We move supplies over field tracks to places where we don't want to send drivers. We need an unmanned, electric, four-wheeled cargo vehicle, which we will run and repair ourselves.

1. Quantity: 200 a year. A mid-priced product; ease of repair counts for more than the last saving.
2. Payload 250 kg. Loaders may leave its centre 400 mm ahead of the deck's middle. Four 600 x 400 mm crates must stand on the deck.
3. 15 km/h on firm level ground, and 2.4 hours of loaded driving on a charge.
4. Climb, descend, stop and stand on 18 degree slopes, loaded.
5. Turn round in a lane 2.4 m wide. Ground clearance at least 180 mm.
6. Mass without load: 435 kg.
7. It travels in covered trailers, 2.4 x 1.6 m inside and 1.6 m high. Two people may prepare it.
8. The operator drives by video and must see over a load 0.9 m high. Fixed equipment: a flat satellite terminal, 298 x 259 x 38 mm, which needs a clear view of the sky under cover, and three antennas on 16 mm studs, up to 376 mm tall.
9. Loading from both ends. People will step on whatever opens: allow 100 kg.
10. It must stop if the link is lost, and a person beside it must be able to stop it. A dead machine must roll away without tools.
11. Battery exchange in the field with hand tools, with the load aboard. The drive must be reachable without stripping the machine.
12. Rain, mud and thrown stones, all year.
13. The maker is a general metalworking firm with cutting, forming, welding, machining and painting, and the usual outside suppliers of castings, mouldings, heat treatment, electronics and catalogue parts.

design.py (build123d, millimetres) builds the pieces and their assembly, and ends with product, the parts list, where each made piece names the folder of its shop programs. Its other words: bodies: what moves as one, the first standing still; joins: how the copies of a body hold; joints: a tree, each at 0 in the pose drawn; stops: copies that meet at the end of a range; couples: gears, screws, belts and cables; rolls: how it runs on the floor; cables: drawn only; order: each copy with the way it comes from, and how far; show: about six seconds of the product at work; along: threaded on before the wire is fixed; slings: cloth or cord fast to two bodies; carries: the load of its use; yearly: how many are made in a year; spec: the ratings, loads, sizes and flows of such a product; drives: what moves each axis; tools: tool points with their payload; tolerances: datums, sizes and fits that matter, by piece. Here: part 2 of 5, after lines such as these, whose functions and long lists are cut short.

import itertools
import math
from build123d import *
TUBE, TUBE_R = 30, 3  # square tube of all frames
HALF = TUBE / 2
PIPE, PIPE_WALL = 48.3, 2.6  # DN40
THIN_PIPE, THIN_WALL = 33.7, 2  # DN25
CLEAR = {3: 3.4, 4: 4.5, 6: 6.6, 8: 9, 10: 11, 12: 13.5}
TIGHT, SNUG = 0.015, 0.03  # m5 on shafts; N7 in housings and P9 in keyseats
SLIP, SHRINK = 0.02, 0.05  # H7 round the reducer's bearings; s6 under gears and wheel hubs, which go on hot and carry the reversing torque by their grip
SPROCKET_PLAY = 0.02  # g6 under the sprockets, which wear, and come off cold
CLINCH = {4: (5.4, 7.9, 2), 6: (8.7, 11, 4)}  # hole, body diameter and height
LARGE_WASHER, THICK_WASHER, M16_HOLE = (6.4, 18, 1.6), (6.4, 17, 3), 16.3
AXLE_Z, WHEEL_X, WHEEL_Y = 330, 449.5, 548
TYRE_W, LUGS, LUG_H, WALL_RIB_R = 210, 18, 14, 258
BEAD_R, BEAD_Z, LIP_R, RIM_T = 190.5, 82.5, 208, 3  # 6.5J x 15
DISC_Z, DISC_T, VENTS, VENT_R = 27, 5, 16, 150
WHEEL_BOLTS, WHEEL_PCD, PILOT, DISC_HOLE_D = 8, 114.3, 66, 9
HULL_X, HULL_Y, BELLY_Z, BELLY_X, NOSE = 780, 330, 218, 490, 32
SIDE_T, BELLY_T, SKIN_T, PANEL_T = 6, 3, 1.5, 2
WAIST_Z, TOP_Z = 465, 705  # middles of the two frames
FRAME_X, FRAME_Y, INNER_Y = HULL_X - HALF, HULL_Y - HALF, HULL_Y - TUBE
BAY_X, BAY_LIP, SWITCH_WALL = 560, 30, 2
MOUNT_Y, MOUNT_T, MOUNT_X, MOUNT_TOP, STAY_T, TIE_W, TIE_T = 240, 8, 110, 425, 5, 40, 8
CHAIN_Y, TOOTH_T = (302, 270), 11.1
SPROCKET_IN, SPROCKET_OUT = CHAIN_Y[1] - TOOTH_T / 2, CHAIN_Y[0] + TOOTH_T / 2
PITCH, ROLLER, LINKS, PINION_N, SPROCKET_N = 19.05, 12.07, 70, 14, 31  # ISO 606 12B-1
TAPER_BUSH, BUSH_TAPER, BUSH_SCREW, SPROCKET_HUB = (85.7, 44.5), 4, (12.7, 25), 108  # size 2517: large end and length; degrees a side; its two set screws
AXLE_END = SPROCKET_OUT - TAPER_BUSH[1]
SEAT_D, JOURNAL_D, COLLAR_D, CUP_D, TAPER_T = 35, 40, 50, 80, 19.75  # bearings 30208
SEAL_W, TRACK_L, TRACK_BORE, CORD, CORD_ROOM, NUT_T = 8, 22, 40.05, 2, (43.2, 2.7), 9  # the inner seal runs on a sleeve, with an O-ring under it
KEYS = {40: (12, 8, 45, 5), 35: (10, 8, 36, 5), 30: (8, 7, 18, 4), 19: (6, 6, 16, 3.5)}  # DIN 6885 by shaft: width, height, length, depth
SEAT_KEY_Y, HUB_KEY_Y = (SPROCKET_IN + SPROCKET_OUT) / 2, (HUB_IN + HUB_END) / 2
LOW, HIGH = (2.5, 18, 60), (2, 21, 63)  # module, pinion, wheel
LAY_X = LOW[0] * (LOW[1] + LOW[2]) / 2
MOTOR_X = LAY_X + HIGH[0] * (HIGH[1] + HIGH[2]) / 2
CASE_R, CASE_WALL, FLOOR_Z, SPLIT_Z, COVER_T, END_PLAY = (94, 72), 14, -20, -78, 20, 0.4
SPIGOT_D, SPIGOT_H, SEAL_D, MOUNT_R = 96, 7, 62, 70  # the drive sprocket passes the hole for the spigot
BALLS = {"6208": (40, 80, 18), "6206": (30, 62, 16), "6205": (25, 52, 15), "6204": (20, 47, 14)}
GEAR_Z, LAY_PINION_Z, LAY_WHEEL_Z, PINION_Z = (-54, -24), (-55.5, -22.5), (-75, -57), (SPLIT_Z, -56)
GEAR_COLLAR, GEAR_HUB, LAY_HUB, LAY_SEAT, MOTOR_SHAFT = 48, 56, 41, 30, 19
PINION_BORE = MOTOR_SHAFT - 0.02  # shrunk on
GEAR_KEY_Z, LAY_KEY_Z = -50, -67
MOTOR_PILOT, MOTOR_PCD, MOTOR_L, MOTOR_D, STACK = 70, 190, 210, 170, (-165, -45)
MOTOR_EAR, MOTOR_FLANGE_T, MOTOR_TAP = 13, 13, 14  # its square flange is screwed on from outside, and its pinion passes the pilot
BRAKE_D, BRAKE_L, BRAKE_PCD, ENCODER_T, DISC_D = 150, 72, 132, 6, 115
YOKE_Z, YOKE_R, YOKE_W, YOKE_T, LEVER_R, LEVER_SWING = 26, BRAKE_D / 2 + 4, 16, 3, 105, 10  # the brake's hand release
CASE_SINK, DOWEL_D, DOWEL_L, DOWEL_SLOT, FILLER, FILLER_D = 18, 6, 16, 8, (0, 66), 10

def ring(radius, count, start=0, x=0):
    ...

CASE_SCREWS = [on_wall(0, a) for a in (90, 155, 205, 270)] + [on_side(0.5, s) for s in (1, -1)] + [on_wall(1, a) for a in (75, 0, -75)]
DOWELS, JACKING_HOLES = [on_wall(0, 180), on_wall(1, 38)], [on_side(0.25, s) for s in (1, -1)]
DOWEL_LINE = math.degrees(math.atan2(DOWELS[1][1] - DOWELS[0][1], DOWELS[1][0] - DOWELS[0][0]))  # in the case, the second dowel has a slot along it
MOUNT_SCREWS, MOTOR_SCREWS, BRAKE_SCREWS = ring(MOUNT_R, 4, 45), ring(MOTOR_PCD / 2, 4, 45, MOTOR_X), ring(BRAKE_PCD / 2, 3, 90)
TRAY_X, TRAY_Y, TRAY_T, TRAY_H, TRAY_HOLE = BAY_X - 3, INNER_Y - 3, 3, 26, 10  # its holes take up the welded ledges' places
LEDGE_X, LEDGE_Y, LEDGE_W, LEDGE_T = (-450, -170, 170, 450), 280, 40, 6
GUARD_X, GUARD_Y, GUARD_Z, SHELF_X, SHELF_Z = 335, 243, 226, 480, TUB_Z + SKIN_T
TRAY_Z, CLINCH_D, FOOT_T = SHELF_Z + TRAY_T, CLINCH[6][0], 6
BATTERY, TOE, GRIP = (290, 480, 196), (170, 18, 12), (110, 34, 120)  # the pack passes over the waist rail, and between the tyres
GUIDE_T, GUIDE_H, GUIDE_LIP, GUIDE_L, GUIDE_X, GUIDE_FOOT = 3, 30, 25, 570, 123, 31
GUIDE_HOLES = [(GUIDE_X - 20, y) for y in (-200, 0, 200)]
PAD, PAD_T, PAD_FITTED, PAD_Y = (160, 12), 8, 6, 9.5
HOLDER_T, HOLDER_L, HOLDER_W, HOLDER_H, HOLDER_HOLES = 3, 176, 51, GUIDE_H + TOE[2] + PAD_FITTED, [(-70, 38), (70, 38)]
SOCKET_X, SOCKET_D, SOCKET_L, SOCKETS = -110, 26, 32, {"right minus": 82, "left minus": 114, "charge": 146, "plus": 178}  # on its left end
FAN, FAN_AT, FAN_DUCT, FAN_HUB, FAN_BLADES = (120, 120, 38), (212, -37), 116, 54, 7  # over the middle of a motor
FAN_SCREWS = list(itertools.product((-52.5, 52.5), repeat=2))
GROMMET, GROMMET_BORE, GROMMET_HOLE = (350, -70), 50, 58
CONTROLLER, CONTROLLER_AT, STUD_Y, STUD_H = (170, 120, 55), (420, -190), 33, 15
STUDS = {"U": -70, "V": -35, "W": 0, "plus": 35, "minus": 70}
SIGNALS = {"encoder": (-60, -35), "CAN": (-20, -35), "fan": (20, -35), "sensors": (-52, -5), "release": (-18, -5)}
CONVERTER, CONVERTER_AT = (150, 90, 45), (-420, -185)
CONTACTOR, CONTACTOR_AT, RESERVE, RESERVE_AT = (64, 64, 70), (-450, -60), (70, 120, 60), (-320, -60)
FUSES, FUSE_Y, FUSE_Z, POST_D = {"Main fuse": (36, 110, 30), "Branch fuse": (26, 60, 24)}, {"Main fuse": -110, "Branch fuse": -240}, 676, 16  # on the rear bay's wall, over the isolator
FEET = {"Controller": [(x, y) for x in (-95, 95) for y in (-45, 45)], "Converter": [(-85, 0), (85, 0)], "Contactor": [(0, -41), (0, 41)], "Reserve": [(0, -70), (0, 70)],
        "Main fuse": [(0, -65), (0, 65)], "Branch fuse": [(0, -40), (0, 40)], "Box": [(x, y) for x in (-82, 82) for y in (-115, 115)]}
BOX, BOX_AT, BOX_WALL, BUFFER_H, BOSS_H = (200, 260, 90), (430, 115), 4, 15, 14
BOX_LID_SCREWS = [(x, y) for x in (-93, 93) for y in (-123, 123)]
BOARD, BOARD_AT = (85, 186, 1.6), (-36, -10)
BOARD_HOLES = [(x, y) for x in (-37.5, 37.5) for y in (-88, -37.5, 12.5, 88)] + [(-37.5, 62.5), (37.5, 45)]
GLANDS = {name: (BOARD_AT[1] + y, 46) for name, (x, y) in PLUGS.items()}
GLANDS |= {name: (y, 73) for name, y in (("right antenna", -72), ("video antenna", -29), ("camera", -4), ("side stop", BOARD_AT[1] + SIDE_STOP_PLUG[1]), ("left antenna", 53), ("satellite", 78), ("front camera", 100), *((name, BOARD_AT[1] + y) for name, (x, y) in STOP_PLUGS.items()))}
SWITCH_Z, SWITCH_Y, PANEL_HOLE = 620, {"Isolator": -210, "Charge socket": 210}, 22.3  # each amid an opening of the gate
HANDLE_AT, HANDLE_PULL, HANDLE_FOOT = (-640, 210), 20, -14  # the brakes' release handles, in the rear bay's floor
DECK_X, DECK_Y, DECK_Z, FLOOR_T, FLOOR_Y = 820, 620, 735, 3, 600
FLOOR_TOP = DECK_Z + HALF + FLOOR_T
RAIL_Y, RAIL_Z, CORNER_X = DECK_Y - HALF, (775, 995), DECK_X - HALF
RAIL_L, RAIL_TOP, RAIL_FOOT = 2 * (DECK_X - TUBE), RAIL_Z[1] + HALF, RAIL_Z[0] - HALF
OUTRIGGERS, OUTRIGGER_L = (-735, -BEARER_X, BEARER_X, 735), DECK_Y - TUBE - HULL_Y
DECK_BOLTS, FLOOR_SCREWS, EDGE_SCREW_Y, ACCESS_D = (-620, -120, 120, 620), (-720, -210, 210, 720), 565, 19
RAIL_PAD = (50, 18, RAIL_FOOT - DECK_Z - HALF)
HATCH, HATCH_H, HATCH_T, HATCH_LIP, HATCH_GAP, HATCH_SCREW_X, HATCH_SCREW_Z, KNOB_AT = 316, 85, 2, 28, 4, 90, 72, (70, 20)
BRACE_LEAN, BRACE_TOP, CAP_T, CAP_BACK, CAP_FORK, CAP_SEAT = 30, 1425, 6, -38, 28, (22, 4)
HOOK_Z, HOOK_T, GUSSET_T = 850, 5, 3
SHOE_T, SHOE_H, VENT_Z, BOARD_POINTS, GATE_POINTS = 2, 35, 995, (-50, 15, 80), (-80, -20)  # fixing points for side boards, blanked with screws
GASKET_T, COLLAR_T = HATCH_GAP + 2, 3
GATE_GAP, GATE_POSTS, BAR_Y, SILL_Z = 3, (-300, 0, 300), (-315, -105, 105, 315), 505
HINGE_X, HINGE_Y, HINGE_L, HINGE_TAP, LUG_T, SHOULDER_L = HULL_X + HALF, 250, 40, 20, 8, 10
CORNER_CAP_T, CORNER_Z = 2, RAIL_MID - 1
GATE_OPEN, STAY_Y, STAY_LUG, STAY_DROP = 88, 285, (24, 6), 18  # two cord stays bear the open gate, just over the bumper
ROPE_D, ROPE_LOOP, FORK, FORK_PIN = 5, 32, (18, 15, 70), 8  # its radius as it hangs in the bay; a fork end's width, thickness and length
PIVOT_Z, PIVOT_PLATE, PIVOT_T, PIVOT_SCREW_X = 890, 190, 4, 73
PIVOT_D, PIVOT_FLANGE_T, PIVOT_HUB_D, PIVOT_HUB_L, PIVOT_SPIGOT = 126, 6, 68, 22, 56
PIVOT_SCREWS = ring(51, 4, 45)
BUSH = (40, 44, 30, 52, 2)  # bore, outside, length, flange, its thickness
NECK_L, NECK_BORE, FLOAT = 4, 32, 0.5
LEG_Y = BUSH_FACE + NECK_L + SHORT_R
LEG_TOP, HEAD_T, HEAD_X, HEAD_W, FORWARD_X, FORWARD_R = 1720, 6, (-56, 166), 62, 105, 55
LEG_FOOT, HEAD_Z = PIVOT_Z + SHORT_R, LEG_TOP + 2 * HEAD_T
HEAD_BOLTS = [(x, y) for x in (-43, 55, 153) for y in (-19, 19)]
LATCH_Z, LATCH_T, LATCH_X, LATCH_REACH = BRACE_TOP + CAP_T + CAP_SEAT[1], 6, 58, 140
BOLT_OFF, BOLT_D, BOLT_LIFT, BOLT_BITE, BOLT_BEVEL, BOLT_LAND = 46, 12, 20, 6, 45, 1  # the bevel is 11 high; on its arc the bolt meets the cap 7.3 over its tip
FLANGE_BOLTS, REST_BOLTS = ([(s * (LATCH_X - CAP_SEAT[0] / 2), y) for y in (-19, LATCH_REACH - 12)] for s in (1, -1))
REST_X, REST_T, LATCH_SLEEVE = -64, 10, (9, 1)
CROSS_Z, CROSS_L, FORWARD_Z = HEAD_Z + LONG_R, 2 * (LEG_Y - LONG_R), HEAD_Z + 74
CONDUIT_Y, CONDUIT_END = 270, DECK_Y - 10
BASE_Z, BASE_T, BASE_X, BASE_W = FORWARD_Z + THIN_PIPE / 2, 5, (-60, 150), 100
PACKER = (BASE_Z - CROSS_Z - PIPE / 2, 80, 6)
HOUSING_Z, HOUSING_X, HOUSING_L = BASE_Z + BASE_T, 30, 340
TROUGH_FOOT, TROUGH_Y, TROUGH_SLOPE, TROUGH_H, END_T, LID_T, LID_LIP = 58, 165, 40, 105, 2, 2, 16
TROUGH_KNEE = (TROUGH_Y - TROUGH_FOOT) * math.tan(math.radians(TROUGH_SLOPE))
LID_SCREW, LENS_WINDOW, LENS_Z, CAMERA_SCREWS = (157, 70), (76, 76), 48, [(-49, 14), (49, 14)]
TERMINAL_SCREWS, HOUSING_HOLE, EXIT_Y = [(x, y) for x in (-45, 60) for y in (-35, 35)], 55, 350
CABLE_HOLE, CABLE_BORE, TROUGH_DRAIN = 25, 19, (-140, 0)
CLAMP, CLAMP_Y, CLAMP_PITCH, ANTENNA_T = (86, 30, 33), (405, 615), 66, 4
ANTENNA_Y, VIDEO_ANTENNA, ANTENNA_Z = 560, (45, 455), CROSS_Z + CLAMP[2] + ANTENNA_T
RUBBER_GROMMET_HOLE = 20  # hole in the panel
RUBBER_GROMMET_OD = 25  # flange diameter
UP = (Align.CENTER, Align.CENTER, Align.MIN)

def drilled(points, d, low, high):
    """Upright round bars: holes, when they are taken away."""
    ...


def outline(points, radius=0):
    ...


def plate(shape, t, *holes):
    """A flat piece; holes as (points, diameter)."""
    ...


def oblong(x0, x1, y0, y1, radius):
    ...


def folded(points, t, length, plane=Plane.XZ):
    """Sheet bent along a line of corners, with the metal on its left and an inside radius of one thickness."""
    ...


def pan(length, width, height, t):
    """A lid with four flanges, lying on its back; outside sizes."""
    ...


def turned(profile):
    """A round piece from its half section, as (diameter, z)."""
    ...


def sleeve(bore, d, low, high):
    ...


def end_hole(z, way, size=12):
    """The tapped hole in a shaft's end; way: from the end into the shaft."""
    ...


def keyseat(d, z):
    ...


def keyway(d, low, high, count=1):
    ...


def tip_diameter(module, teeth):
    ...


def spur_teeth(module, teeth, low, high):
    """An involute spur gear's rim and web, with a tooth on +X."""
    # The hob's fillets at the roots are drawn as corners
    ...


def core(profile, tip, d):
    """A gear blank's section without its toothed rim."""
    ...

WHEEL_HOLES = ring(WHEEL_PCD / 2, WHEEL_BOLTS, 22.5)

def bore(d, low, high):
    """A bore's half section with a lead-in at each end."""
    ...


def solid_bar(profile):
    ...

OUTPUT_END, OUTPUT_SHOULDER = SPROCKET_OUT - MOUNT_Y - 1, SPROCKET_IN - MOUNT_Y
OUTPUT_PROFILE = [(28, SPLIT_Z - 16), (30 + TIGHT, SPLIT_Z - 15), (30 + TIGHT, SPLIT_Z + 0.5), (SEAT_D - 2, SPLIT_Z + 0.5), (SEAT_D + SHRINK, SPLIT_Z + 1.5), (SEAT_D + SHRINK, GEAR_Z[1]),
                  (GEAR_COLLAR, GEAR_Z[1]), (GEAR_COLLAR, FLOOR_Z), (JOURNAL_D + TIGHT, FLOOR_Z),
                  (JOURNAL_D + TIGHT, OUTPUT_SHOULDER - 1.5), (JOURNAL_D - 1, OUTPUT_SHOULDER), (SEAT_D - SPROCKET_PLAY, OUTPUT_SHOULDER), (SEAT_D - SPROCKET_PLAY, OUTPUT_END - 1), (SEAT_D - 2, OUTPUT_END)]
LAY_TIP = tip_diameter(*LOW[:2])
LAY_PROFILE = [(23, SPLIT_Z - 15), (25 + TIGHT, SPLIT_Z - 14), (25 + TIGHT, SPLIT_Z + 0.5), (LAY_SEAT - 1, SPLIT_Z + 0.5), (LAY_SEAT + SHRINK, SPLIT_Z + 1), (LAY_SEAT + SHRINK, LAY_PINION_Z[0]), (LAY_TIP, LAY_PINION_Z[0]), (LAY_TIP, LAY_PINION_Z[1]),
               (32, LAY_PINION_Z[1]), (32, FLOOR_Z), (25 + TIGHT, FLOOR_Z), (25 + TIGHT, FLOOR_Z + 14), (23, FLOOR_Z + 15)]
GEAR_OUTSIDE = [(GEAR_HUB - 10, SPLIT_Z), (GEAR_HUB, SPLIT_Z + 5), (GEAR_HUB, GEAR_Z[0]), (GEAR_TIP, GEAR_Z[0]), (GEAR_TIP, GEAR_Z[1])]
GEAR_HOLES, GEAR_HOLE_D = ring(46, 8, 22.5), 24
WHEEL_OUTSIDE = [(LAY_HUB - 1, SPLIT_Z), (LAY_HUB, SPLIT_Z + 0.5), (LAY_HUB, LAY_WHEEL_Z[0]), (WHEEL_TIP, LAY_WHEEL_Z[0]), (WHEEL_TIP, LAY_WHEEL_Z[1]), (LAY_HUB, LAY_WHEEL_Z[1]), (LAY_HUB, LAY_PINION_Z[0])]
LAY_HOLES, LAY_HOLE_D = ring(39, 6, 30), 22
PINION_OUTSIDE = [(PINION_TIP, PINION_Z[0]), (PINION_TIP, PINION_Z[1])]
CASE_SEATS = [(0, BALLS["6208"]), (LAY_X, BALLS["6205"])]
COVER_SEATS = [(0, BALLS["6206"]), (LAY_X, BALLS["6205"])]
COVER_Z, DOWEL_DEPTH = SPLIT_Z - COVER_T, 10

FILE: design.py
def case_outline(inset=0):
    big, small = CASE_R[0] - inset, CASE_R[1] - inset
    angle = math.degrees(math.acos((big - small) / MOTOR_X))
    a, b = ring(big, 1, angle)[0], ring(small, 1, angle, MOTOR_X)[0]
    with BuildSketch() as shape:
        with BuildLine():
            ThreePointArc(a, (-big, 0), (a[0], -a[1]))
            Line((a[0], -a[1]), (b[0], -b[1]))
            ThreePointArc((b[0], -b[1]), (MOTOR_X + small, 0), b)
            Line(b, a)
        make_face()
    return shape.sketch


def cover_corners(grow=0):
    """Where the cover's side leaves its round end, meets the corner under the motor's flange, and leaves that corner."""
    (x, y), big, small = MOTOR_SCREWS[0], CASE_R[0] + grow, MOTOR_EAR + grow
    angle = math.degrees(math.atan2(y, x) + math.acos((big - small) / math.hypot(x, y)))
    return ring(big, 1, angle)[0], shifted(ring(small, 1, angle), (x, y))[0], (x + small, y)


def cover_outline():
    a, b, c = cover_corners()
    with BuildSketch() as shape:
        with BuildLine():
            ThreePointArc(a, (-CASE_R[0], 0), (a[0], -a[1]))
            for side in (1, -1):
                Line((a[0], side * a[1]), (b[0], side * b[1]))
                RadiusArc((b[0], side * b[1]), (c[0], side * c[1]), side * MOTOR_EAR)
            Line(c, (c[0], -c[1]))
        make_face()
    return shape.sketch


def bearing_seat(x, d, z, depth):
    """A blind seat with a lead-in; depth is signed."""
    way = math.copysign(0.8, depth)
    return Pos(x, 0, 0) * turned([(0, z), (d + 1.6, z), (d, z + way), (d, z + depth), (0, z + depth)])


def make_gear_case():
    """Runs in fluid grease; cover, motor and mount bolts are bedded on liquid gasket."""
    outer, room = case_outline(), case_outline(CASE_WALL)
    with BuildPart() as case:
        extrude(outer, amount=-SPLIT_Z, dir=(0, 0, -1))
        Cylinder(SPIGOT_D / 2, SPIGOT_H, align=UP)
        extrude(Pos(0, 0, SPLIT_Z) * room, amount=FLOOR_Z - SPLIT_Z, dir=(0, 0, 1), mode=Mode.SUBTRACT)
        add([bearing_seat(x, d + SLIP, FLOOR_Z, width) for x, (_, d, width) in CASE_SEATS], mode=Mode.SUBTRACT)
        add(drilled([(LAY_X, 0)], 42, FLOOR_Z, FLOOR_Z + 16), mode=Mode.SUBTRACT)  # clears the inner ring
        add(bearing_seat(0, SEAL_D - SNUG, SPIGOT_H, FLOOR_Z), mode=Mode.SUBTRACT)
        add(drilled(MOUNT_SCREWS, 10, FLOOR_Z, 0), mode=Mode.SUBTRACT)
        add(drilled(CASE_SCREWS, CLEAR[6], SPLIT_Z, 0), mode=Mode.SUBTRACT)
        add(drilled(CASE_SCREWS, 11, -CASE_SINK, 0), mode=Mode.SUBTRACT)
        with BuildSketch(Plane.XY.offset(SPLIT_Z)):
            with Locations(DOWELS[0]):
                Circle((DOWEL_D + 0.03) / 2)
            with Locations(DOWELS[1]):
                SlotOverall(DOWEL_SLOT, DOWEL_D + 0.03, rotation=DOWEL_LINE)
        extrude(amount=DOWEL_DEPTH, mode=Mode.SUBTRACT)
    return case.part


def make_gear_cover():
    """With its four screws out, the motor comes off with pinion and brake, and leaves by the belly hatch; the reducer stays shut and in place."""
    outer = cover_outline()
    with BuildPart() as cover:
        extrude(Pos(0, 0, COVER_Z) * outer, amount=COVER_T, dir=(0, 0, 1))
        for x, (_, d, width) in COVER_SEATS:
            add(bearing_seat(x, d + SLIP, SPLIT_Z, -width - END_PLAY), mode=Mode.SUBTRACT)
            add(drilled([(x, 0)], d - 10, SPLIT_Z - width - 1, SPLIT_Z), mode=Mode.SUBTRACT)  # clears the inner ring
        add(drilled([(MOTOR_X, 0)], MOTOR_PILOT, COVER_Z, SPLIT_Z), mode=Mode.SUBTRACT)
        add(drilled(MOTOR_SCREWS, 8, COVER_Z, COVER_Z + MOTOR_TAP), mode=Mode.SUBTRACT)
        add(drilled(CASE_SCREWS + JACKING_HOLES, 6, COVER_Z, SPLIT_Z), mode=Mode.SUBTRACT)
        add(drilled([FILLER], FILLER_D, COVER_Z, SPLIT_Z), mode=Mode.SUBTRACT)
        add(drilled(DOWELS, DOWEL_D - TIGHT, SPLIT_Z - DOWEL_DEPTH, SPLIT_Z), mode=Mode.SUBTRACT)
    return cover.part


def make_output_shaft():
    with BuildPart() as shaft:
        add(solid_bar(OUTPUT_PROFILE))
        add(end_hole(OUTPUT_END, -1), mode=Mode.SUBTRACT)
        for turn in (0, 180):
            add([keyseat(SEAT_D, GEAR_KEY_Z), keyseat(SEAT_D, SEAT_KEY_Y - MOUNT_Y)], rotation=(0, 0, turn), mode=Mode.SUBTRACT)
    return shaft.part


def make_layshaft():
    with BuildPart() as shaft:
        add(solid_bar(core(LAY_PROFILE, LAY_TIP, 34)))
        add(spur_teeth(*LOW[:2], *LAY_PINION_Z))
        add(keyseat(LAY_SEAT, LAY_KEY_Z), mode=Mode.SUBTRACT)
    return shaft.part


def gear(outside, seat, module, teeth, face, holes=(), hole_d=0, keys=1):
    low, high = outside[0][1], outside[-1][1]
    with BuildPart() as wheel:
        add([solid_bar(core(outside, tip_diameter(module, teeth), module * (teeth - 4))), spur_teeth(module, teeth, *face)])
        add([solid_bar(bore(seat, low, high)), keyway(round(seat), low, high, keys), *([drilled(holes, hole_d, *face)] if holes else [])], mode=Mode.SUBTRACT)
    return wheel.part


def make_output_gear():
    return gear(GEAR_OUTSIDE, SEAT_D, LOW[0], LOW[2], GEAR_Z, GEAR_HOLES, GEAR_HOLE_D, keys=2)


def make_layshaft_gear():
    return gear(WHEEL_OUTSIDE, LAY_SEAT, HIGH[0], HIGH[2], LAY_WHEEL_Z, LAY_HOLES, LAY_HOLE_D)


def make_motor_pinion():
    return gear(PINION_OUTSIDE, PINION_BORE, *HIGH[:2], PINION_Z)


# ---- Inside the hull

def shifted(points, at, turn=1):
    return [(turn * (at[0] + x), turn * (at[1] + y)) for x, y in points]


UNIT_SCREWS = (shifted(FEET["Controller"], CONTROLLER_AT) + shifted(FEET["Controller"], CONTROLLER_AT, -1) + shifted(FEET["Converter"], CONVERTER_AT)
               + shifted(FEET["Contactor"], CONTACTOR_AT) + shifted(FEET["Reserve"], RESERVE_AT))
BUFFERS, TRAY_SCREWS = shifted(FEET["Box"], BOX_AT), [(x, y) for x in LEDGE_X for y in (-LEDGE_Y, LEDGE_Y)]
GUIDE_SCREWS, HOLDER_SCREWS, FAN_NUTS = (shifted(points, where) + shifted(points, where, -1) for points, where in ((GUIDE_HOLES, (0, 0)), (HOLDER_HOLES, (0, BATTERY[1] / 2)), (FAN_SCREWS, FAN_AT)))
TRAY_NUTS = UNIT_SCREWS + GUIDE_SCREWS + HOLDER_SCREWS


def make_chain_guard():
    """Lies on its wall; X along the hull, Y down from the shelf, Z outboard. The shelf is clamped between tray and ledges."""
    depth = SHELF_Z - GUARD_Z
    with BuildPart() as guard:
        add(folded([(0, TRAY_Y - GUARD_Y), (0, 0), (depth, 0)], SKIN_T, 2 * SHELF_X, Plane.YZ))
        with BuildSketch():
            add(oblong(-MOUNT_X - 4, MOUNT_X + 4, SHELF_Z - MOUNT_TOP - STAY_T - 2, depth + 10, 4))  # round the drive mount
            for side in (1, -1):  # open at the axle sprockets: for tools, and for the cooling air on its way to the grille
                add(oblong(side * GUARD_X, side * (SHELF_X + 1), -1, depth + 1, 0))
        extrude(amount=2 * SKIN_T + 2, mode=Mode.SUBTRACT)
        with BuildSketch(Plane.XZ):
            with Locations(*[(x, LEDGE_Y - GUARD_Y) for x in LEDGE_X]):
                Circle(TRAY_HOLE / 2)
            with Locations(*[(x, y - GUARD_Y) for x, y in HOLDER_SCREWS[:2]]):  # round the battery holder's nuts
                Circle(8)
        extrude(amount=-SKIN_T, mode=Mode.SUBTRACT)
    return guard.part


def make_tray():
    """Parts the hull: the fans draw from the room above it, and blow into the tub."""
    pair = lambda x, y: [(x, y), (-x, -y)]
    with BuildPart() as tray:
        add(pan(2 * TRAY_X, 2 * TRAY_Y, TRAY_H, TRAY_T))
        for points, d in ((TRAY_SCREWS, TRAY_HOLE), (BUFFERS, CLEAR[6]), (TRAY_NUTS, CLINCH_D), (FAN_NUTS, CLINCH[4][0]), (pair(*GROMMET), GROMMET_HOLE), (pair(*FAN_AT), FAN_DUCT)):
            add(drilled(points, d, 0, TRAY_T), mode=Mode.SUBTRACT)
    return tray.part


def make_battery_guide():
    """The pack slides on its shelf; its lip takes the pack's push under braking."""
    lip, shelf = BATTERY[0] / 2 + 1 + GUIDE_T, GUIDE_H - GUIDE_T
    with BuildPart() as guide:
        add(folded([(GUIDE_X - GUIDE_FOOT, 0), (GUIDE_X, 0), (GUIDE_X, shelf), (lip, shelf), (lip, GUIDE_H + GUIDE_LIP)], GUIDE_T, GUIDE_L))
        add(drilled(GUIDE_HOLES, CLEAR[6], 0, GUIDE_T), mode=Mode.SUBTRACT)
    return guide.part


def make_battery_holder():
    """Reaches over the toe at one end of the pack, from whose face Y is measured."""
    web = TOE[1] + 1
    with BuildPart() as holder:
        add(folded([(2, HOLDER_H), (web, HOLDER_H), (web, 0), (HOLDER_W, 0)], HOLDER_T, HOLDER_L, Plane.YZ))
        add(drilled(HOLDER_HOLES, 7.5, 0, HOLDER_T), mode=Mode.SUBTRACT)
    return holder.part


def make_battery_pad():
    return plate(RectangleRounded(*PAD, 3), PAD_T)


def make_control_board():
    return plate(RectangleRounded(*BOARD[:2], 3), BOARD[2], (BOARD_HOLES, 3.2))


# ---- Deck and gates

FLOOR_HOLES = [(x, s * FRAME_Y) for s in (-1, 1) for x in FLOOR_SCREWS] + [(x, s * EDGE_SCREW_Y) for s in (-1, 1) for x in OUTRIGGERS]
ACCESS_HOLES = [(x, s * FRAME_Y) for s in (-1, 1) for x in DECK_BOLTS]  # the deck lifts off whole, with floor and arch
LID_SIZE = HATCH + 2 * HATCH_T + 1.2
LID_Z = FLOOR_TOP + HATCH_H + HATCH_GAP + HATCH_T


def make_deck_floor():
    shape = RectangleRounded(2 * HULL_X, 2 * FLOOR_Y, 6) - RectangleRounded(HATCH - 24, HATCH - 24, 12)
    return plate(shape, FLOOR_T, (FLOOR_HOLES, 9), (ACCESS_HOLES, ACCESS_D), ([(0, -CONDUIT_Y), (0, CONDUIT_Y)], PIPE + 4))


def make_hatch_wall():
    half = HATCH / 2
    with BuildPart() as wall:
        add(folded([(-half, half), (-half, 0), (half, 0), (half, half)], HATCH_T, HATCH_H))
        add(drilled([(x, HATCH_H / 2 - HATCH_SCREW_Z) for x in (-HATCH_SCREW_X, HATCH_SCREW_X)], CLINCH_D, 0, HATCH_T), mode=Mode.SUBTRACT)
    return wall.part


def make_hatch_lid():
    with BuildPart() as lid:
        add(pan(LID_SIZE, LID_SIZE, HATCH_LIP, HATCH_T))
        add(drilled([(0, 0)], PANEL_HOLE, 0, HATCH_T), mode=Mode.SUBTRACT)
        add(drilled([(KNOB_AT[0], -KNOB_AT[1])], CLEAR[6], 0, HATCH_T), mode=Mode.SUBTRACT)
        with Locations(*[Location((x, 0, LID_Z - FLOOR_TOP - HATCH_SCREW_Z), (90, 0, 0)) for x in (-HATCH_SCREW_X, HATCH_SCREW_X)]):
            Cylinder(3.75, LID_SIZE, mode=Mode.SUBTRACT)
    return lid.part


def make_hatch_gasket():
    return plate(RectangleRounded(HATCH, HATCH, 4) - RectangleRounded(HATCH - 24, HATCH - 24, 4), GASKET_T)


def make_conduit_gasket():
    return plate(Circle(38), COLLAR_T, ([(0, 0)], PIPE - 1.8))


def make_rail_pad():
    return plate(Rectangle(*RAIL_PAD[:2]), RAIL_PAD[2])


def make_gusset():
    return plate(outline([(0, 5), (5, 0), (55, 0), (55, 6), (6, 75), (0, 75)]), GUSSET_T)


def make_hook():
    shape = outline([(0, 0), (50, 0), (50, 115), (38, 115), (38, 68), (0, 68)])
    with BuildPart() as hook:
        with BuildSketch() as face:
            add(shape)
            fillet(face.vertices().sort_by_distance((50, 0))[0], 20)
            fillet(face.vertices().filter_by_position(Axis.Y, 60, 120).filter_by_position(Axis.X, 30, 60), 5)
            with Locations((27, 30)):
                SlotOverall(26, 18, rotation=90, mode=Mode.SUBTRACT)
        extrude(amount=HOOK_T)
    return hook.part


def make_latch_tab():
    with BuildPart() as tab:
        with BuildSketch() as face:
            add(oblong(0, 55, 0, 75, 0))
            fillet(face.vertices().group_by(Axis.X)[-1], 6)
            with Locations((36, 32)):
                SlotOverall(28, 20, rotation=90, mode=Mode.SUBTRACT)
        extrude(amount=HOOK_T)
    return tab.part


def make_brace_cap():
    """About the leg, with Y inboard; open to the rear, where the leg swings out. Cap and leg flange are bolted together, and tacked with the arch standing in its bushes."""
    # The rear strip of this plate is the rubber rest, which goes with the leg
    shape = outline([(CAP_BACK, CAP_FORK), (CAP_FORK, CAP_FORK), (CAP_FORK, -HEAD_W / 2), (LATCH_X, -HEAD_W / 2), (LATCH_X, LATCH_REACH), (CAP_BACK, LATCH_REACH)], 4)
    return plate(shape - Pos(0, BOLT_OFF) * SlotOverall(BOLT_D + 4, BOLT_D + 0.6, rotation=90), CAP_T, (FLANGE_BOLTS, CLEAR[8]))


def make_cap_seat():
    """The leg flange is bolted down on it, ahead of the pivot, and so lifts away as the arch folds back."""
    return plate(oblong(LATCH_X - CAP_SEAT[0], LATCH_X, -HEAD_W / 2, LATCH_REACH, 4), CAP_SEAT[1], (FLANGE_BOLTS, CLEAR[8]))


def make_corner_shoe():
    leg = TUBE + SHOE_T - 1
    with BuildPart() as shoe:
        add(folded([(0, leg), (0, 0), (leg, 0)], SHOE_T, SHOE_H))
        add(drilled([(SHOE_T + HALF, 0)], CLEAR[6], 0, SHOE_T), mode=Mode.SUBTRACT)
    return shoe.part


def make_hinge_lug():
    with BuildPart() as lug:
        with BuildSketch():
            Circle(14)
            Polygon((-14, 0), (14, 0), (22, SILL_Z - HALF - WAIST_Z), (-2, SILL_Z - HALF - WAIST_Z), align=None)
            Circle(6.2, mode=Mode.SUBTRACT)
        extrude(amount=LUG_T)
    return lug.part


def make_stay_lug():
    """Hangs under a rail, about its hole."""
    with BuildPart() as lug:
        with BuildSketch():
            Circle(STAY_LUG[0] / 2)
            Rectangle(STAY_LUG[0], STAY_DROP, align=(Align.CENTER, Align.MIN))
            Circle(FORK_PIN / 2 + 0.25, mode=Mode.SUBTRACT)
        extrude(amount=STAY_LUG[1])
    return lug.part


def make_corner_cap():
    """Welded on the gate; it covers the corner post and stops against it."""
    return folded([(-TUBE - CORNER_CAP_T, 0), (0, 0), (0, TUBE + 5)], CORNER_CAP_T, 2 * TUBE + GATE_GAP)


# ---- Arch

PIVOT_OUTSIDE = [(PIVOT_SPIGOT - 1, -PIVOT_T + 0.5), (PIVOT_SPIGOT, -PIVOT_T + 1), (PIVOT_SPIGOT, 0), (PIVOT_D, 0), (PIVOT_D, PIVOT_FLANGE_T - 1), (PIVOT_D - 2, PIVOT_FLANGE_T),
                 (PIVOT_HUB_D, PIVOT_FLANGE_T), (PIVOT_HUB_D, PIVOT_HUB_L - 2), (PIVOT_HUB_D - 4, PIVOT_HUB_L)]
SOCKET_OUTSIDE = [(PIVOT_D, 0), *PIVOT_OUTSIDE[4:]]
SOCKET_BORE = PIPE + 0.4
JOURNAL_OUTSIDE = [(BUSH[0] - 2.2, -BUSH[2]), (BUSH[0] - 0.2, 1 - BUSH[2]), (BUSH[0] - 0.2, FLOAT), (BUSH[3], FLOAT), (BUSH[3], NECK_L)]
JOURNAL_INSIDE = [(NECK_BORE + 2, -BUSH[2]), (NECK_BORE, 1 - BUSH[2]), (NECK_BORE, 0), (NECK_BORE + 8, NECK_L)]
PIVOT_PLATE_SCREWS = [(x, z - PIVOT_Z) for x in (-PIVOT_SCREW_X, PIVOT_SCREW_X) for z in RAIL_Z]
CLAMP_BOLTS = [(x, y) for y in CLAMP_Y for x in (-CLAMP_PITCH / 2, CLAMP_PITCH / 2)]


def make_pivot_plate():
    shape = oblong(-PIVOT_PLATE / 2, PIVOT_PLATE / 2, RAIL_FOOT - PIVOT_Z, RAIL_TOP - PIVOT_Z, 2)
    return plate(shape, PIVOT_T, (PIVOT_PLATE_SCREWS, 7.5), (PIVOT_SCREWS, CLEAR[6]), ([(0, 0)], PIVOT_SPIGOT + 0.4))

def make_pivot_flange():
    with BuildPart() as flange:
        add(turned(PIVOT_OUTSIDE + bore(BUSH[1] - SNUG, PIVOT_OUTSIDE[0][1], PIVOT_HUB_L)[::-1]))
        add(drilled(PIVOT_SCREWS, CLEAR[6], 0, PIVOT_FLANGE_T), mode=Mode.SUBTRACT)
    return flange.part


def make_conduit_flange():
    with BuildPart() as flange:
        add(turned(SOCKET_OUTSIDE + bore(SOCKET_BORE, 0, PIVOT_HUB_L)[::-1]))
        add(drilled(PIVOT_SCREWS, 6, 0, PIVOT_FLANGE_T), mode=Mode.SUBTRACT)
    return flange.part


def make_journal():
    return turned(JOURNAL_OUTSIDE + JOURNAL_INSIDE[::-1])


def make_leg_flange():
    shape = oblong(-LATCH_X, LATCH_X, -HEAD_W / 2, LATCH_REACH, 6)
    return plate(shape, LATCH_T, ([(0, 0)], PIPE + 0.4), ([(0, BOLT_OFF)], BOLT_D + 1), (FLANGE_BOLTS + REST_BOLTS, CLEAR[8]))


def make_arch_rest():
    """Rubber: it stops the raised arch at the brace cap, and bears the folded one on the side rail."""
    return plate(oblong(REST_X, CAP_BACK, -HEAD_W / 2, LATCH_REACH, 4), REST_T, (REST_BOLTS, CLEAR[8]))


def make_head_plate():
    return plate(oblong(*HEAD_X, -HEAD_W / 2, HEAD_W / 2, 6), HEAD_T, ([(0, 0)], PIPE - 8), (HEAD_BOLTS, CLEAR[8]))


def make_head_gusset():
    return plate(outline([(0, -120), (6, -120), (118, -38), (118, 0), (8, 0), (0, -8)]), HEAD_T)


def make_forward_tube():
    height = FORWARD_Z - HEAD_Z
    with BuildPart() as tube:
        with BuildLine(Plane.YZ) as path:
            FilletPolyline((-LEG_Y, 0), (-LEG_Y, height), (LEG_Y, height), (LEG_Y, 0), radius=FORWARD_R)
        with BuildSketch(Plane.XY):
            with Locations((0, -LEG_Y)):
                Circle(THIN_PIPE / 2)
                Circle(THIN_PIPE / 2 - THIN_WALL, mode=Mode.SUBTRACT)
        sweep(path=path.line)
    return tube.part


def make_packer():
    return plate(Rectangle(*PACKER[:2]), PACKER[2])


def make_housing_base():
    return plate(oblong(*BASE_X, -BASE_W / 2, BASE_W / 2, 6), BASE_T, (TERMINAL_SCREWS, CLEAR[6]), ([(HOUSING_HOLE, 0)], RUBBER_GROMMET_OD + 3))


def make_camera_trough():
    half = [(TROUGH_FOOT, 0), (TROUGH_Y, TROUGH_KNEE), (TROUGH_Y, TROUGH_H - LID_T)]
    with BuildPart() as trough:
        add(folded([(-y, z) for y, z in half[::-1]] + half, SKIN_T, HOUSING_L - 2 * END_T, Plane.YZ))
        add(drilled(shifted(TERMINAL_SCREWS, (-HOUSING_X, 0)), CLEAR[6], 0, SKIN_T), mode=Mode.SUBTRACT)
        add(drilled([(HOUSING_HOLE - HOUSING_X, 0)], RUBBER_GROMMET_HOLE, 0, SKIN_T), mode=Mode.SUBTRACT)
        add(drilled([TROUGH_DRAIN], 5, 0, SKIN_T), mode=Mode.SUBTRACT)
    return trough.part


def housing_end():
    ear, slope = LID_SCREW[0] - 8, math.tan(math.radians(TROUGH_SLOPE))
    half = [(TROUGH_FOOT, 0), (ear, (ear - TROUGH_FOOT) * slope), (ear, LID_SCREW[1] - 8), (TROUGH_Y, LID_SCREW[1] - 8), (TROUGH_Y, TROUGH_H - LID_T)]
    return outline(half + [(-y, z) for y, z in half[::-1]], 1)


LID_HOLES = [(-LID_SCREW[0], LID_SCREW[1]), LID_SCREW]


def make_housing_back():
    return plate(housing_end(), END_T, (LID_HOLES, CLEAR[4]))


def make_housing_front():
    shape = housing_end() - Pos(0, LENS_Z) * RectangleRounded(*LENS_WINDOW, 4)
    return plate(shape, END_T, (LID_HOLES + CAMERA_SCREWS, CLEAR[4]))


def make_housing_lid():
    """Plastic, so that the satellite terminal sees through it; lies on its back."""
    length, width, top = HOUSING_L + 2 * LID_T, 2 * (TROUGH_Y + 2 * LID_T + 1), TROUGH_H + LID_T
    with BuildPart() as lid:
        add(pan(length, width, LID_LIP, LID_T))
        for end, side in itertools.product((1, -1), repeat=2):
            with Locations((end * (length - LID_T) / 2, side * LID_SCREW[0], LID_LIP)):
                Box(LID_T, 2 * (TROUGH_Y - LID_SCREW[0]), top - LID_SCREW[1] + 8 - LID_LIP, align=UP)
        with Locations(*[Location((0, y, top - z), (0, 90, 0)) for y, z in LID_HOLES]):
            Cylinder(2.75, length, mode=Mode.SUBTRACT)
    return lid.part


def make_antenna_plate():
    shape = oblong(-CLAMP[0] / 2 - 2, VIDEO_ANTENNA[0] + 18, CLAMP_Y[0] - 18, CLAMP_Y[1] + 18, 6)
    return plate(shape, ANTENNA_T, (CLAMP_BOLTS, CLEAR[6]), ([(0, ANTENNA_Y), VIDEO_ANTENNA], M16_HOLE))


# ---- Bought: wheels and drive

def make_rim():
    well = BEAD_R - 18
    half = [(well, 36), (BEAD_R, 52), (BEAD_R, BEAD_Z), (LIP_R - 5, BEAD_Z), (LIP_R, BEAD_Z + 5), (LIP_R, BEAD_Z + 12), (LIP_R - RIM_T, BEAD_Z + 12), (LIP_R - RIM_T - 1, BEAD_Z + 7),
            (LIP_R - 7, BEAD_Z + RIM_T), (BEAD_R + 1, BEAD_Z + RIM_T), (BEAD_R - RIM_T, BEAD_Z - 1), (BEAD_R - RIM_T, 53), (well - RIM_T, 37)]
    face = [(PILOT / 2 + 0.05, DISC_Z), (76, DISC_Z), (92, DISC_Z + 17), (108, DISC_Z + 23), (124, DISC_Z + 19), (136, DISC_Z + 6), (162, DISC_Z - 6), (well - 1, DISC_Z - 2)]
    with BuildPart() as rim:
        with BuildSketch(Plane.XZ) as dish:
            Polygon(*face, *[(r, z + DISC_T) for r, z in face[::-1]], align=None)
            fillet(dish.vertices().filter_by_position(Axis.X, 80, 165), 14)
        revolve(axis=Axis.Z)
        with BuildSketch():
            with PolarLocations(VENT_R, VENTS):
                SlotOverall(27, 19, rotation=90)
            with Locations(*WHEEL_HOLES):
                Circle(6.5)
            with PolarLocations(WHEEL_PCD / 2, WHEEL_BOLTS):
                Circle(DISC_HOLE_D / 2)
        extrude(amount=BEAD_Z, mode=Mode.SUBTRACT)
        with BuildSketch(Plane.XZ):
            Polygon(*half, *[(r, -z) for r, z in half[::-1]], align=None)
        revolve(axis=Axis.Z)
    return rim.part


def make_tyre():
    crown, wide = AXLE_Z - LUG_H, TYRE_W / 2
    with BuildPart() as lug:  # from the shoulder to the crown, bent back like a chevron
        with BuildSketch(Plane.XZ):
            Polygon((AXLE_Z, -14), (AXLE_Z, 28), (AXLE_Z - 7, wide - 12), (crown - 8, wide + 1), (274, wide + 2), (269, wide - 7), (crown - 20, 82), (crown - 10, 60), (crown - 8, 40), (crown - 6, -14), align=None)
        revolve(axis=Axis.Z)
        with BuildSketch(Plane.YZ.offset(230)):
            Polygon((-16, wide + 5), (-14, 88), (-52, 36), (-98, 2), (-84, -12), (-36, 22), (12, 82), (16, wide + 5), align=None)
        extrude(amount=120, dir=(1, 0, 0), mode=Mode.INTERSECT)
        with BuildSketch(Plane.XY.offset(wide - 2)):
            Polygon((284, -8), (crown + 2, -4), (crown + 2, 4), (284, 8), align=None)
        extrude(amount=8, dir=(0, 0, 1), mode=Mode.SUBTRACT)
    other = Rot(0, 0, 180 / LUGS) * mirror(lug.part, Plane.XY)
    with BuildPart() as tyre:
        with BuildSketch(Plane.XZ):
            with BuildLine():
                for s in (1, -1):
                    Polyline((BEAD_R, s * (BEAD_Z - 14)), (BEAD_R, s * BEAD_Z), (LIP_R + 2, s * BEAD_Z), (LIP_R + 3, s * (BEAD_Z + 9)))
                    ThreePointArc((LIP_R + 3, s * (BEAD_Z + 9)), (245, s * (wide - 1)), (270, s * (wide - 1)))
                    ThreePointArc((270, s * (wide - 1)), (298, s * 92), (crown - 3, s * 62))
                    Polyline((BEAD_R, s * (BEAD_Z - 14)), (LIP_R + 8, s * (BEAD_Z - 6)), (245, s * (wide - 14)), (279, s * 87), (crown - 18, s * 52))
                ThreePointArc((crown - 3, 62), (crown, 0), (crown - 3, -62))
                Line((crown - 18, 52), (crown - 18, -52))
            make_face()
            with Locations((WALL_RIB_R, wide - 1), (WALL_RIB_R, 1 - wide)):
                Circle(2.5)
        revolve(axis=Axis.Z)
        add([one.rotate(Axis.Z, 10 + 360 * k / LUGS, transform=True) for one in (lug.part, other) for k in range(LUGS)], clean=False)
    return tyre.part


def pitch_radius(teeth):
    return PITCH / 2 / math.sin(math.pi / teeth)


def sprocket(teeth, hub, length):
    """Teeth about z = 0, hub along +Z, a gap on +X."""
    p, seat, flank, t = pitch_radius(teeth), 0.505 * ROLLER, 0.12 * ROLLER * (teeth + 2), math.radians(70 - 45 / teeth)
    top, root, side = p + 4.2, p - 5.3, 0.13 * PITCH
    end, (fx, fy) = (p - seat * math.cos(t), seat * math.sin(t)), (p - (seat + flank) * math.cos(t), (seat + flank) * math.sin(t))
    far, r = math.hypot(fx, fy), top + 0.3
    turn = math.atan2(fy, fx) - math.acos((far ** 2 + r ** 2 - flank ** 2) / (2 * far * r))
    tip = (r * math.cos(turn), r * math.sin(turn))
    with BuildPart() as wheel:
        add(turned([(SEAT_D, -TOOTH_T / 2), (2 * root, -TOOTH_T / 2), (2 * top, side - TOOTH_T / 2), (2 * top, TOOTH_T / 2 - side), (2 * root, TOOTH_T / 2), (hub, TOOTH_T / 2), (hub, length - TOOTH_T / 2), (SEAT_D, length - TOOTH_T / 2)]))
        with BuildSketch(mode=Mode.PRIVATE) as gap:
            with BuildLine():
                ThreePointArc(end, (p - seat, 0), (end[0], -end[1]))
                Polyline((end[0], -end[1]), (tip[0], -tip[1]), (r + 1, -tip[1]), (r + 1, tip[1]), tip, end)
            make_face()
        with BuildSketch(Plane.XY.offset(-TOOTH_T / 2)):
            with PolarLocations(0, teeth):
                add(gap.sketch)
        extrude(amount=TOOTH_T, dir=(0, 0, 1), mode=Mode.SUBTRACT)
    return wheel.part


BUSH_SCREWS = ring(TAPER_BUSH[0] / 2 - 1.5, 2, 90)


def bush_room():
    """A taper bush's outside, with its two set screws; its large end lies inboard."""
    large, length = TAPER_BUSH
    with BuildPart() as room:
        add(solid_bar([(large, AXLE_END), (large - 2 * length * math.tan(math.radians(BUSH_TAPER)), SPROCKET_OUT)]))
        add(drilled(BUSH_SCREWS, BUSH_SCREW[0], AXLE_END, AXLE_END + BUSH_SCREW[1]))
    return room.part


def make_taper_bush():
    # Its set screws are drawn as one with it, and their threads are left off
    with BuildPart() as bush:
        add(bush_room())
        add([solid_bar(bore(SEAT_D - SPROCKET_PLAY, AXLE_END, SPROCKET_OUT)), keyway(SEAT_D, AXLE_END, SPROCKET_OUT)], mode=Mode.SUBTRACT)
        with Locations((-TAPER_BUSH[0] / 2, 0, AXLE_END)):  # its slit
            Box(TAPER_BUSH[0], 2, TAPER_BUSH[1], align=UP, mode=Mode.SUBTRACT)
        with BuildSketch(Plane.XY.offset(AXLE_END)):
            with Locations(*BUSH_SCREWS):
                RegularPolygon(BUSH_SCREW[0] / 4, 6, major_radius=False)
        extrude(amount=6, mode=Mode.SUBTRACT)
    return bush.part


def bushed_sprocket(seat):
    blank = seat * sprocket(SPROCKET_N, SPROCKET_HUB, SPROCKET_OUT - SPROCKET_IN)
    with BuildPart() as wheel:
        add(blank)
        add([bush_room(), drilled(ring(70, 10, 18), 22, SPROCKET_IN, SPROCKET_OUT)], mode=Mode.SUBTRACT)
    return wheel.part


def make_axle_sprocket():
    """For the outer chain. On both sprockets the bush's screws face the belly hatch."""
    return bushed_sprocket(Pos(0, 0, CHAIN_Y[0]) * Rot(180, 0, 0))


def make_inner_sprocket():
    return bushed_sprocket(Pos(0, 0, CHAIN_Y[1]))


def make_drive_sprocket():
    """Both rows on one hub, so that either chain has the whole seat and both keys. It slides on, and the end bolt clamps it against the shaft's shoulder."""
    row = sprocket(PINION_N, 60, (SPROCKET_OUT - SPROCKET_IN) / 2)
    with BuildPart() as twin:
        add([row, mirror(row, Plane.XY.offset((CHAIN_Y[0] - CHAIN_Y[1]) / 2), mode=Mode.PRIVATE)])
        add(keyway(SEAT_D, -TOOTH_T, SPROCKET_OUT - SPROCKET_IN, 2), mode=Mode.SUBTRACT)
    return twin.part


def make_chain():
    r1, r2 = pitch_radius(PINION_N), pitch_radius(SPROCKET_N)
    lean = math.asin((r2 - r1) / WHEEL_X)
    wrap = PINION_N * (0.25 - lean / 2 / math.pi)
    run = LINKS / 2 - wrap - SPROCKET_N * (0.25 + lean / 2 / math.pi)
    leave, meet = Vector(-r1 * math.sin(lean), r1 * math.cos(lean)), Vector(WHEEL_X - r2 * math.sin(lean), r2 * math.cos(lean))
    upper = [Vector(-r1, 0).rotate(Axis.Z, -360 * k / PINION_N) if k <= wrap else leave + (meet - leave) * ((k - wrap) / run) if k < wrap + run
             else Vector(WHEEL_X, 0) + Vector(r2, 0).rotate(Axis.Z, 360 * (LINKS / 2 - k) / SPROCKET_N) for k in range(LINKS // 2 + 1)]
    pins = upper + [Vector(p.X, -p.Y) for p in upper[-2:0:-1]]
    links = []
    for inner, outer, post in ((5.84, 7.81, ROLLER), (7.86, 9.66, 5.72)):
        with BuildPart() as link:
            with BuildSketch(Plane.XY.offset(inner), Plane.XY.offset(-outer)):
                SlotCenterToCenter(PITCH, 16.1)
            extrude(amount=outer - inner)
            with Locations((-PITCH / 2, 0), (PITCH / 2, 0)):
                Cylinder(post / 2, 2 * inner if post == ROLLER else 22.7)
                if post == ROLLER:
                    Cylinder(2.92, 2 * outer, mode=Mode.SUBTRACT)
        links.append(link.part.solid())
    steps = enumerate(zip(pins, pins[1:] + pins[:1]))
    return Part(Compound([links[k % 2].moved(Location((p + q) / 2, (0, 0, math.degrees(math.atan2(q.Y - p.Y, q.X - p.X))))) for k, (p, q) in steps]).wrapped)


def make_bearing_cup():
    return turned([(64.7, 0), (CUP_D - 3, 0), (CUP_D, 1.5), (CUP_D, 16), (72.6, 16)])


def make_bearing_cone():
    with BuildPart() as cone:
        add(turned([(JOURNAL_D, 1.75), (50, 1.75), (50, 4), (48.5, 4), (52.8, 16.4), (58, 16.4), (58, TAPER_T), (JOURNAL_D + 3, TAPER_T), (JOURNAL_D, TAPER_T - 1.5)]))
        with Locations(*[Rot(0, 0, 360 * k / 17) * Pos(30, 0, 10.2) * Rot(0, 12, 0) for k in range(17)]):
            Cone(4.5, 4.9, 12.2)
    return cone.part


def make_sleeve_ring():
    with BuildPart() as cord:
        Torus((JOURNAL_D + CORD) / 2, CORD / 2)
    return cord.part


def make_grease_nipple():
    with BuildPart() as nipple:
        add(solid_bar([(6, -5), (6, 3), (4.5, 4), (4.5, 6), (6.5, 7.5), (4, 10)]))
        add(hexagon(7, 0, 3))
    return nipple.part


def make_filler_plug():
    with BuildPart() as plug:
        add(solid_bar([(FILLER_D, -12), (FILLER_D, 7), (14, 7), (14, 15), (10, 17)]))
        add(hexagon(14, 0, 6))
    return plug.part


def ball_ring(number, outer):
    d, outside, width = BALLS[number]
    return sleeve(outside - 0.32 * (outside - d), outside, 0, width) if outer else sleeve(d, d + 0.32 * (outside - d), 0, width)


def ball_race(number):
    """The outer ring with its balls and seals."""
    d, outside, width = BALLS[number]
    with BuildPart() as race:
        add(ball_ring(number, True))
        add(sleeve(d + 0.32 * (outside - d) + 0.1, outside - 1, 0.3, width - 0.3))
    return race.part


def lip_seal(shaft, d, width):
    return turned([(shaft, 0.5), (shaft + 4, 0), (d, 0), (d, width), (d - 4, width), (d - 4, 2), (shaft + 6, 2), (shaft + 4, width - 1), (shaft, width - 2), (shaft + 2, 3)])


def make_lock_nut():
    with BuildPart() as nut:
        add(turned([(JOURNAL_D, 0), (58, 0), (58, NUT_T - 2), (50, NUT_T), (JOURNAL_D, NUT_T)]))
        with PolarLocations(29, 4):
            Box(5, 6, 18, mode=Mode.SUBTRACT)
    return nut.part


def key(d):
    width, height, length, depth = KEYS[d]
    return plate(SlotOverall(length, width), height)


def make_motor_case():
    with BuildPart() as case:
        add(turned([(26, 3), (MOTOR_PILOT - 0.04, 3), (MOTOR_PILOT - 0.04, 0), (150, 0), (150, 14 - MOTOR_L), (160, 14 - MOTOR_L), (160, -MOTOR_L), (21, -MOTOR_L), (21, 2 - MOTOR_L), (47, 2 - MOTOR_L),
                    (47, 16 - MOTOR_L), (138, 16 - MOTOR_L), (138, -18), (52, -18), (52, -2), (26, -2)]))
        with BuildSketch():  # flange
            side = 2 * (MOTOR_SCREWS[0][1] + MOTOR_EAR)
            RectangleRounded(side, side, MOTOR_EAR)
            Circle(MOTOR_PILOT, mode=Mode.SUBTRACT)
            with PolarLocations(MOTOR_PCD / 2, 4, 45):
                Circle(CLEAR[8] / 2, mode=Mode.SUBTRACT)
        extrude(amount=-MOTOR_FLANGE_T)
        with BuildSketch(Plane.XY.offset(-MOTOR_FLANGE_T)):
            with PolarLocations(MOTOR_D / 2 - 6, 30, start_angle=30, angular_range=300, endpoint=True):
                Rectangle(12, 3.5)
        extrude(amount=MOTOR_FLANGE_T + 14 - MOTOR_L)
        with Locations((91, 0, -67)):  # terminal box
            Box(42, 56, 60)
        add(drilled(BRAKE_TAPS, 6, -MOTOR_L, 13 - MOTOR_L), mode=Mode.SUBTRACT)
    return case.part


BRAKE_TAPS = [(-y, -x) for x, y in BRAKE_SCREWS]


STACK_Z, STACK_L = sum(STACK) / 2, STACK[1] - STACK[0]


def make_motor_stator():
    with BuildPart() as stator:
        add(sleeve(77.2, 138, *STACK))
        with Locations((0, 0, STACK_Z)):
            with PolarLocations(50, 12):
                Box(18, 12, STACK_L, mode=Mode.SUBTRACT)
    return stator.part


def make_motor_winding():
    with BuildPart() as winding:
        add([turned([(82, z), (122, z), (126, z + 10 * way), (116, z + 20 * way), (88, z + 20 * way), (82, z + 12 * way)]) for z, way in zip(STACK, (-1, 1))])
        with Locations((0, 0, STACK_Z)):
            with PolarLocations(50, 12):
                Box(18, 12, STACK_L)
    return winding.part


def make_motor_rotor():
    tail, nose = -MOTOR_L - BRAKE_L - 2, PINION_Z[1] - COVER_Z - 1
    with BuildPart() as rotor:
        add(solid_bar([(20, tail), (20, 16 - MOTOR_L), (25, 16 - MOTOR_L), (25, STACK[0]), (76, STACK[0]), (76, STACK[1]), (31, STACK[1]), (31, -17), (25, -17), (25, COVER_T), (MOTOR_SHAFT, COVER_T), (MOTOR_SHAFT, nose)]))
        add(drilled([(0, 0)], 8, nose - 19, nose), mode=Mode.SUBTRACT)
        add(keyseat(MOTOR_SHAFT, COVER_T + 11))  # it comes with its keys
        with Locations((9.5, 0, -MOTOR_L - 22)):
            Box(6, 6, 22)
    return rotor.part


YOKE_PINS = Location((0, 0, YOKE_Z), (90, 0, 0))


def make_brake_body():
    """A closed can, gasketed to motor and encoder, with two coils and two ring armatures on one disc; the release cable's stop stands out along -X."""
    with BuildPart() as body:
        add(turned([(43, 0), (BRAKE_D, 0), (BRAKE_D, BRAKE_L), (43, BRAKE_L), (43, 19.2), (DISC_D + 2, 19.2), (DISC_D + 2, 9), (43, 9)]))
        with BuildSketch(Plane.XY.offset(BRAKE_L - 5)):
            add(oblong(-LEVER_R - 8, 4 - BRAKE_D / 2, -8, 8, 3))
            with Locations((-LEVER_R, 0)):
                Circle(2.75, mode=Mode.SUBTRACT)
        extrude(amount=5)
        add(drilled(BRAKE_SCREWS, 6.4, 0, BRAKE_L), mode=Mode.SUBTRACT)
        with Locations(*[Pos(0, s * BRAKE_D / 2, 0) * YOKE_PINS for s in (-1, 1)]):
            Cylinder(4.05, 10, mode=Mode.SUBTRACT)
    return body.part


def make_brake_lever():
    """A yoke on two sealed pins, which draw both armatures back."""
    with BuildPart() as lever:
        add(sleeve(2 * YOKE_R, 2 * (YOKE_R + YOKE_T), YOKE_Z - YOKE_W / 2, YOKE_Z + YOKE_W / 2))
        split(bisect_by=Plane.YZ.offset(YOKE_W / 2), keep=Keep.BOTTOM)
        with BuildSketch(Plane.XY.offset(YOKE_Z - 2.5)):
            add(oblong(-LEVER_R - 7, -YOKE_R - 1, -7, 7, 1))
        extrude(amount=5)
        with Locations(*[Pos(0, s * (BRAKE_D / 2 + 1.1), 0) * YOKE_PINS for s in (-1, 1)]):
            Cylinder(4, 12)
    return lever.part


def make_brake_disc():
    with BuildPart() as disc:
        add(turned([(20, 9.1), (DISC_D, 9.1), (DISC_D, 19.1), (42, 19.1), (42, 34), (20, 34)]))
        with Locations((6.4, 0, 22)):
            Box(12.8, 6, 30, mode=Mode.SUBTRACT)
    return disc.part


def make_release_case():
    top = HANDLE_FOOT + HANDLE_PULL + 4
    return turned([(5.2, -36), (9, -36), (9, -20), (16, -20), (16, 0), (24, 0), (24, 5), (14, 5), (14, top + 6), (6.1, top + 6), (6.1, top), (10.1, top), (10.1, HANDLE_FOOT), (5.2, HANDLE_FOOT)])


def make_release_handle():
    with BuildPart() as handle:
        add(solid_bar([(10, HANDLE_FOOT), (10, HANDLE_FOOT + 4), (6, HANDLE_FOOT + 4), (6, 42)]))
        with Locations(Location((0, 0, 42), (90, 0, 0))):
            Cylinder(7, 60)
    return handle.part


def make_encoder():
    with BuildPart() as cap:
        add(turned([(44, 0), (BRAKE_D, 0), (BRAKE_D, ENCODER_T), (62, ENCODER_T), (58, 20), (0, 20), (0, 3), (44, 3)]))
        add(drilled(BRAKE_SCREWS, 6.4, 0, ENCODER_T), mode=Mode.SUBTRACT)
    return cap.part


# ---- Bought: electrics

def unit(size, radius, feet=(), tap=6, deep=14):
    with BuildPart() as case:
        Box(*size, align=UP)
        fillet(case.edges().filter_by(Axis.Z), radius)
        if feet:
            add(drilled(feet, tap, 0, deep), mode=Mode.SUBTRACT)
    return case.part


def footed(name, size):
    """The base by which a unit is screwed down from above."""
    length, width = (max(side, 2 * max(foot[k] for foot in FEET[name]) + 18) for k, side in enumerate(size[:2]))
    return plate(oblong(-length / 2, length / 2, -width / 2, width / 2, 6), FOOT_T, (FEET[name], CLEAR[6]))


def make_battery():
    # Its right-angle plugs are drawn on their sockets
    with BuildPart() as pack:
        Box(*BATTERY, align=UP)
        fillet(pack.edges(), 6)
        with BuildSketch(Plane.YZ):  # a toe at each end, with a ramp that leads it under its holder
            half = [(BATTERY[1] / 2 + TOE[1], 0), (BATTERY[1] / 2 + TOE[1], TOE[2] - 3), (BATTERY[1] / 2 + TOE[1] - 5, TOE[2])]
            Polygon(*half, *[(-y, z) for y, z in half[::-1]], align=None)
        extrude(amount=TOE[0] / 2, both=True)
        with BuildSketch(Plane.XY.offset(GRIP[2])):  # a handle at each end
            RectangleRounded(GRIP[0], BATTERY[1] + 2 * GRIP[1], 16)
            RectangleRounded(GRIP[0] - 16, BATTERY[1] + 2 * GRIP[1] - 16, 8, mode=Mode.SUBTRACT)
        extrude(amount=18)
        with Locations(*[Location((SOCKET_X, BATTERY[1] / 2 - 6, z), (-90, 0, 0)) for z in SOCKETS.values()]):
            Cylinder(SOCKET_D / 2, SOCKET_L + 6, align=UP)
    return pack.part


def make_fan_frame():
    """Blows toward -Z."""
    with BuildPart() as frame:
        add(unit(FAN, 6))
        Cylinder(FAN_DUCT / 2, FAN[2], align=UP, mode=Mode.SUBTRACT)
        with BuildSketch():
            Circle(FAN_HUB / 2)
            with PolarLocations(0, 2, angular_range=180):
                Rectangle(FAN[0], 5)
        extrude(amount=4.5)
        Cylinder(4, 6, align=UP)
        add(drilled(FAN_SCREWS, 4.3, 0, FAN[2]), mode=Mode.SUBTRACT)
    return frame.part


def make_fan_rotor():
    with BuildPart() as rotor:
        with Locations(*[Rot(0, 0, 360 * k / FAN_BLADES) * Pos(40, 0, FAN[2] / 2 + 2) * Rot(40, 0, 0) for k in range(FAN_BLADES)]):
            Box(40, 38, 1.5)
        Cylinder(FAN_DUCT / 2 - 1.5, FAN[2], align=UP, mode=Mode.INTERSECT)
        add(drilled([(0, 0)], FAN_HUB, 6, FAN[2] - 1))
    return rotor.part


def make_controller():
    with BuildPart() as case:
        add([unit(CONTROLLER, 6), footed("Controller", CONTROLLER)])
        with Locations((0, 0, 34)):  # cooling fins
            with GridLocations(12, CONTROLLER[1], 13, 2):
                Box(6, 14, 32, mode=Mode.SUBTRACT)
        add(drilled([(x, STUD_Y) for x in STUDS.values()] + list(SIGNALS.values()), 18, CONTROLLER[2], CONTROLLER[2] + STUD_H))
    return case.part


def make_converter():
    with BuildPart() as case:
        add([unit(CONVERTER, 6), footed("Converter", CONVERTER)])
        add(drilled([(-55, 0), (55, 0)], 16, CONVERTER[2], CONVERTER[2] + STUD_H))
    return case.part


def make_contactor():
    with BuildPart() as can:
        add(footed("Contactor", CONTACTOR))
        Cylinder(CONTACTOR[0] / 2 - 1, CONTACTOR[2], align=UP)
        add(drilled([(-17, 0), (17, 0), (0, 22)], 14, CONTACTOR[2], CONTACTOR[2] + STUD_H))
    return can.part


def end_studs(size):
    return [(0, size[1] / 4), (0, -size[1] / 4)]


def make_reserve():
    with BuildPart() as case:
        add([unit(RESERVE, 6), footed("Reserve", RESERVE)])
        add(drilled(end_studs(RESERVE), 16, RESERVE[2], RESERVE[2] + STUD_H))
    return case.part


def fuse_holder(name):
    """Its cover faces the rear bay; its studs pass through the wall in insulating posts."""
    width, length, height = size = FUSES[name]
    cover = Pos(0, 0, height / 2) * unit((width, length, height / 2), 6)
    with BuildPart() as holder:
        add([unit((width - 3, length - 3, height / 2), 4.5), cover, footed(name, size)])
        add(drilled(end_studs(size), POST_D, -SWITCH_WALL - STUD_H, 0))
    return holder.part


def make_fuse():
    return fuse_holder("Main fuse")


def make_branch_fuse():
    return fuse_holder("Branch fuse")


BOARD_BOSSES = shifted(BOARD_HOLES, BOARD_AT)


def make_electronics_box():
    with BuildPart() as box:
        add(unit(BOX, 7))
        with Locations((0, 0, BOX_WALL)):
            Box(BOX[0] - 2 * BOX_WALL, BOX[1] - 2 * BOX_WALL, BOX[2], align=UP, mode=Mode.SUBTRACT)
        add(drilled(BOX_LID_SCREWS, 12, 0, BOX[2]))
        add(drilled(FEET["Box"], 14, 0, BOSS_H))
        add(drilled(BOARD_BOSSES, 7, 0, BOSS_H))
        add(drilled(BOX_LID_SCREWS, 4, BOX[2] - 12, BOX[2]), mode=Mode.SUBTRACT)
        add(drilled(FEET["Box"], 6, 0, 11), mode=Mode.SUBTRACT)
        add(drilled(BOARD_BOSSES, 3, BOSS_H - 9, BOSS_H), mode=Mode.SUBTRACT)
        with Locations(*[Location((-BOX[0] / 2, y, z), (0, 90, 0)) for y, z in GLANDS.values()]):
            Cylinder(8, 4 * BOX_WALL, mode=Mode.SUBTRACT)
    return box.part


def make_box_lid():
    return plate(RectangleRounded(*BOX[:2], 7), BOX_WALL, (BOX_LID_SCREWS, CLEAR[4]))


def make_gland():
    with BuildPart() as gland:
        with BuildSketch():
            RegularPolygon(9.5, 6, major_radius=False)
        extrude(amount=14)
        add(turned([(0, -8), (16, -8), (16, 14), (18, 14), (13, 21), (0, 21)]))
        Cylinder(3.5, 60, mode=Mode.SUBTRACT)
    return gland.part
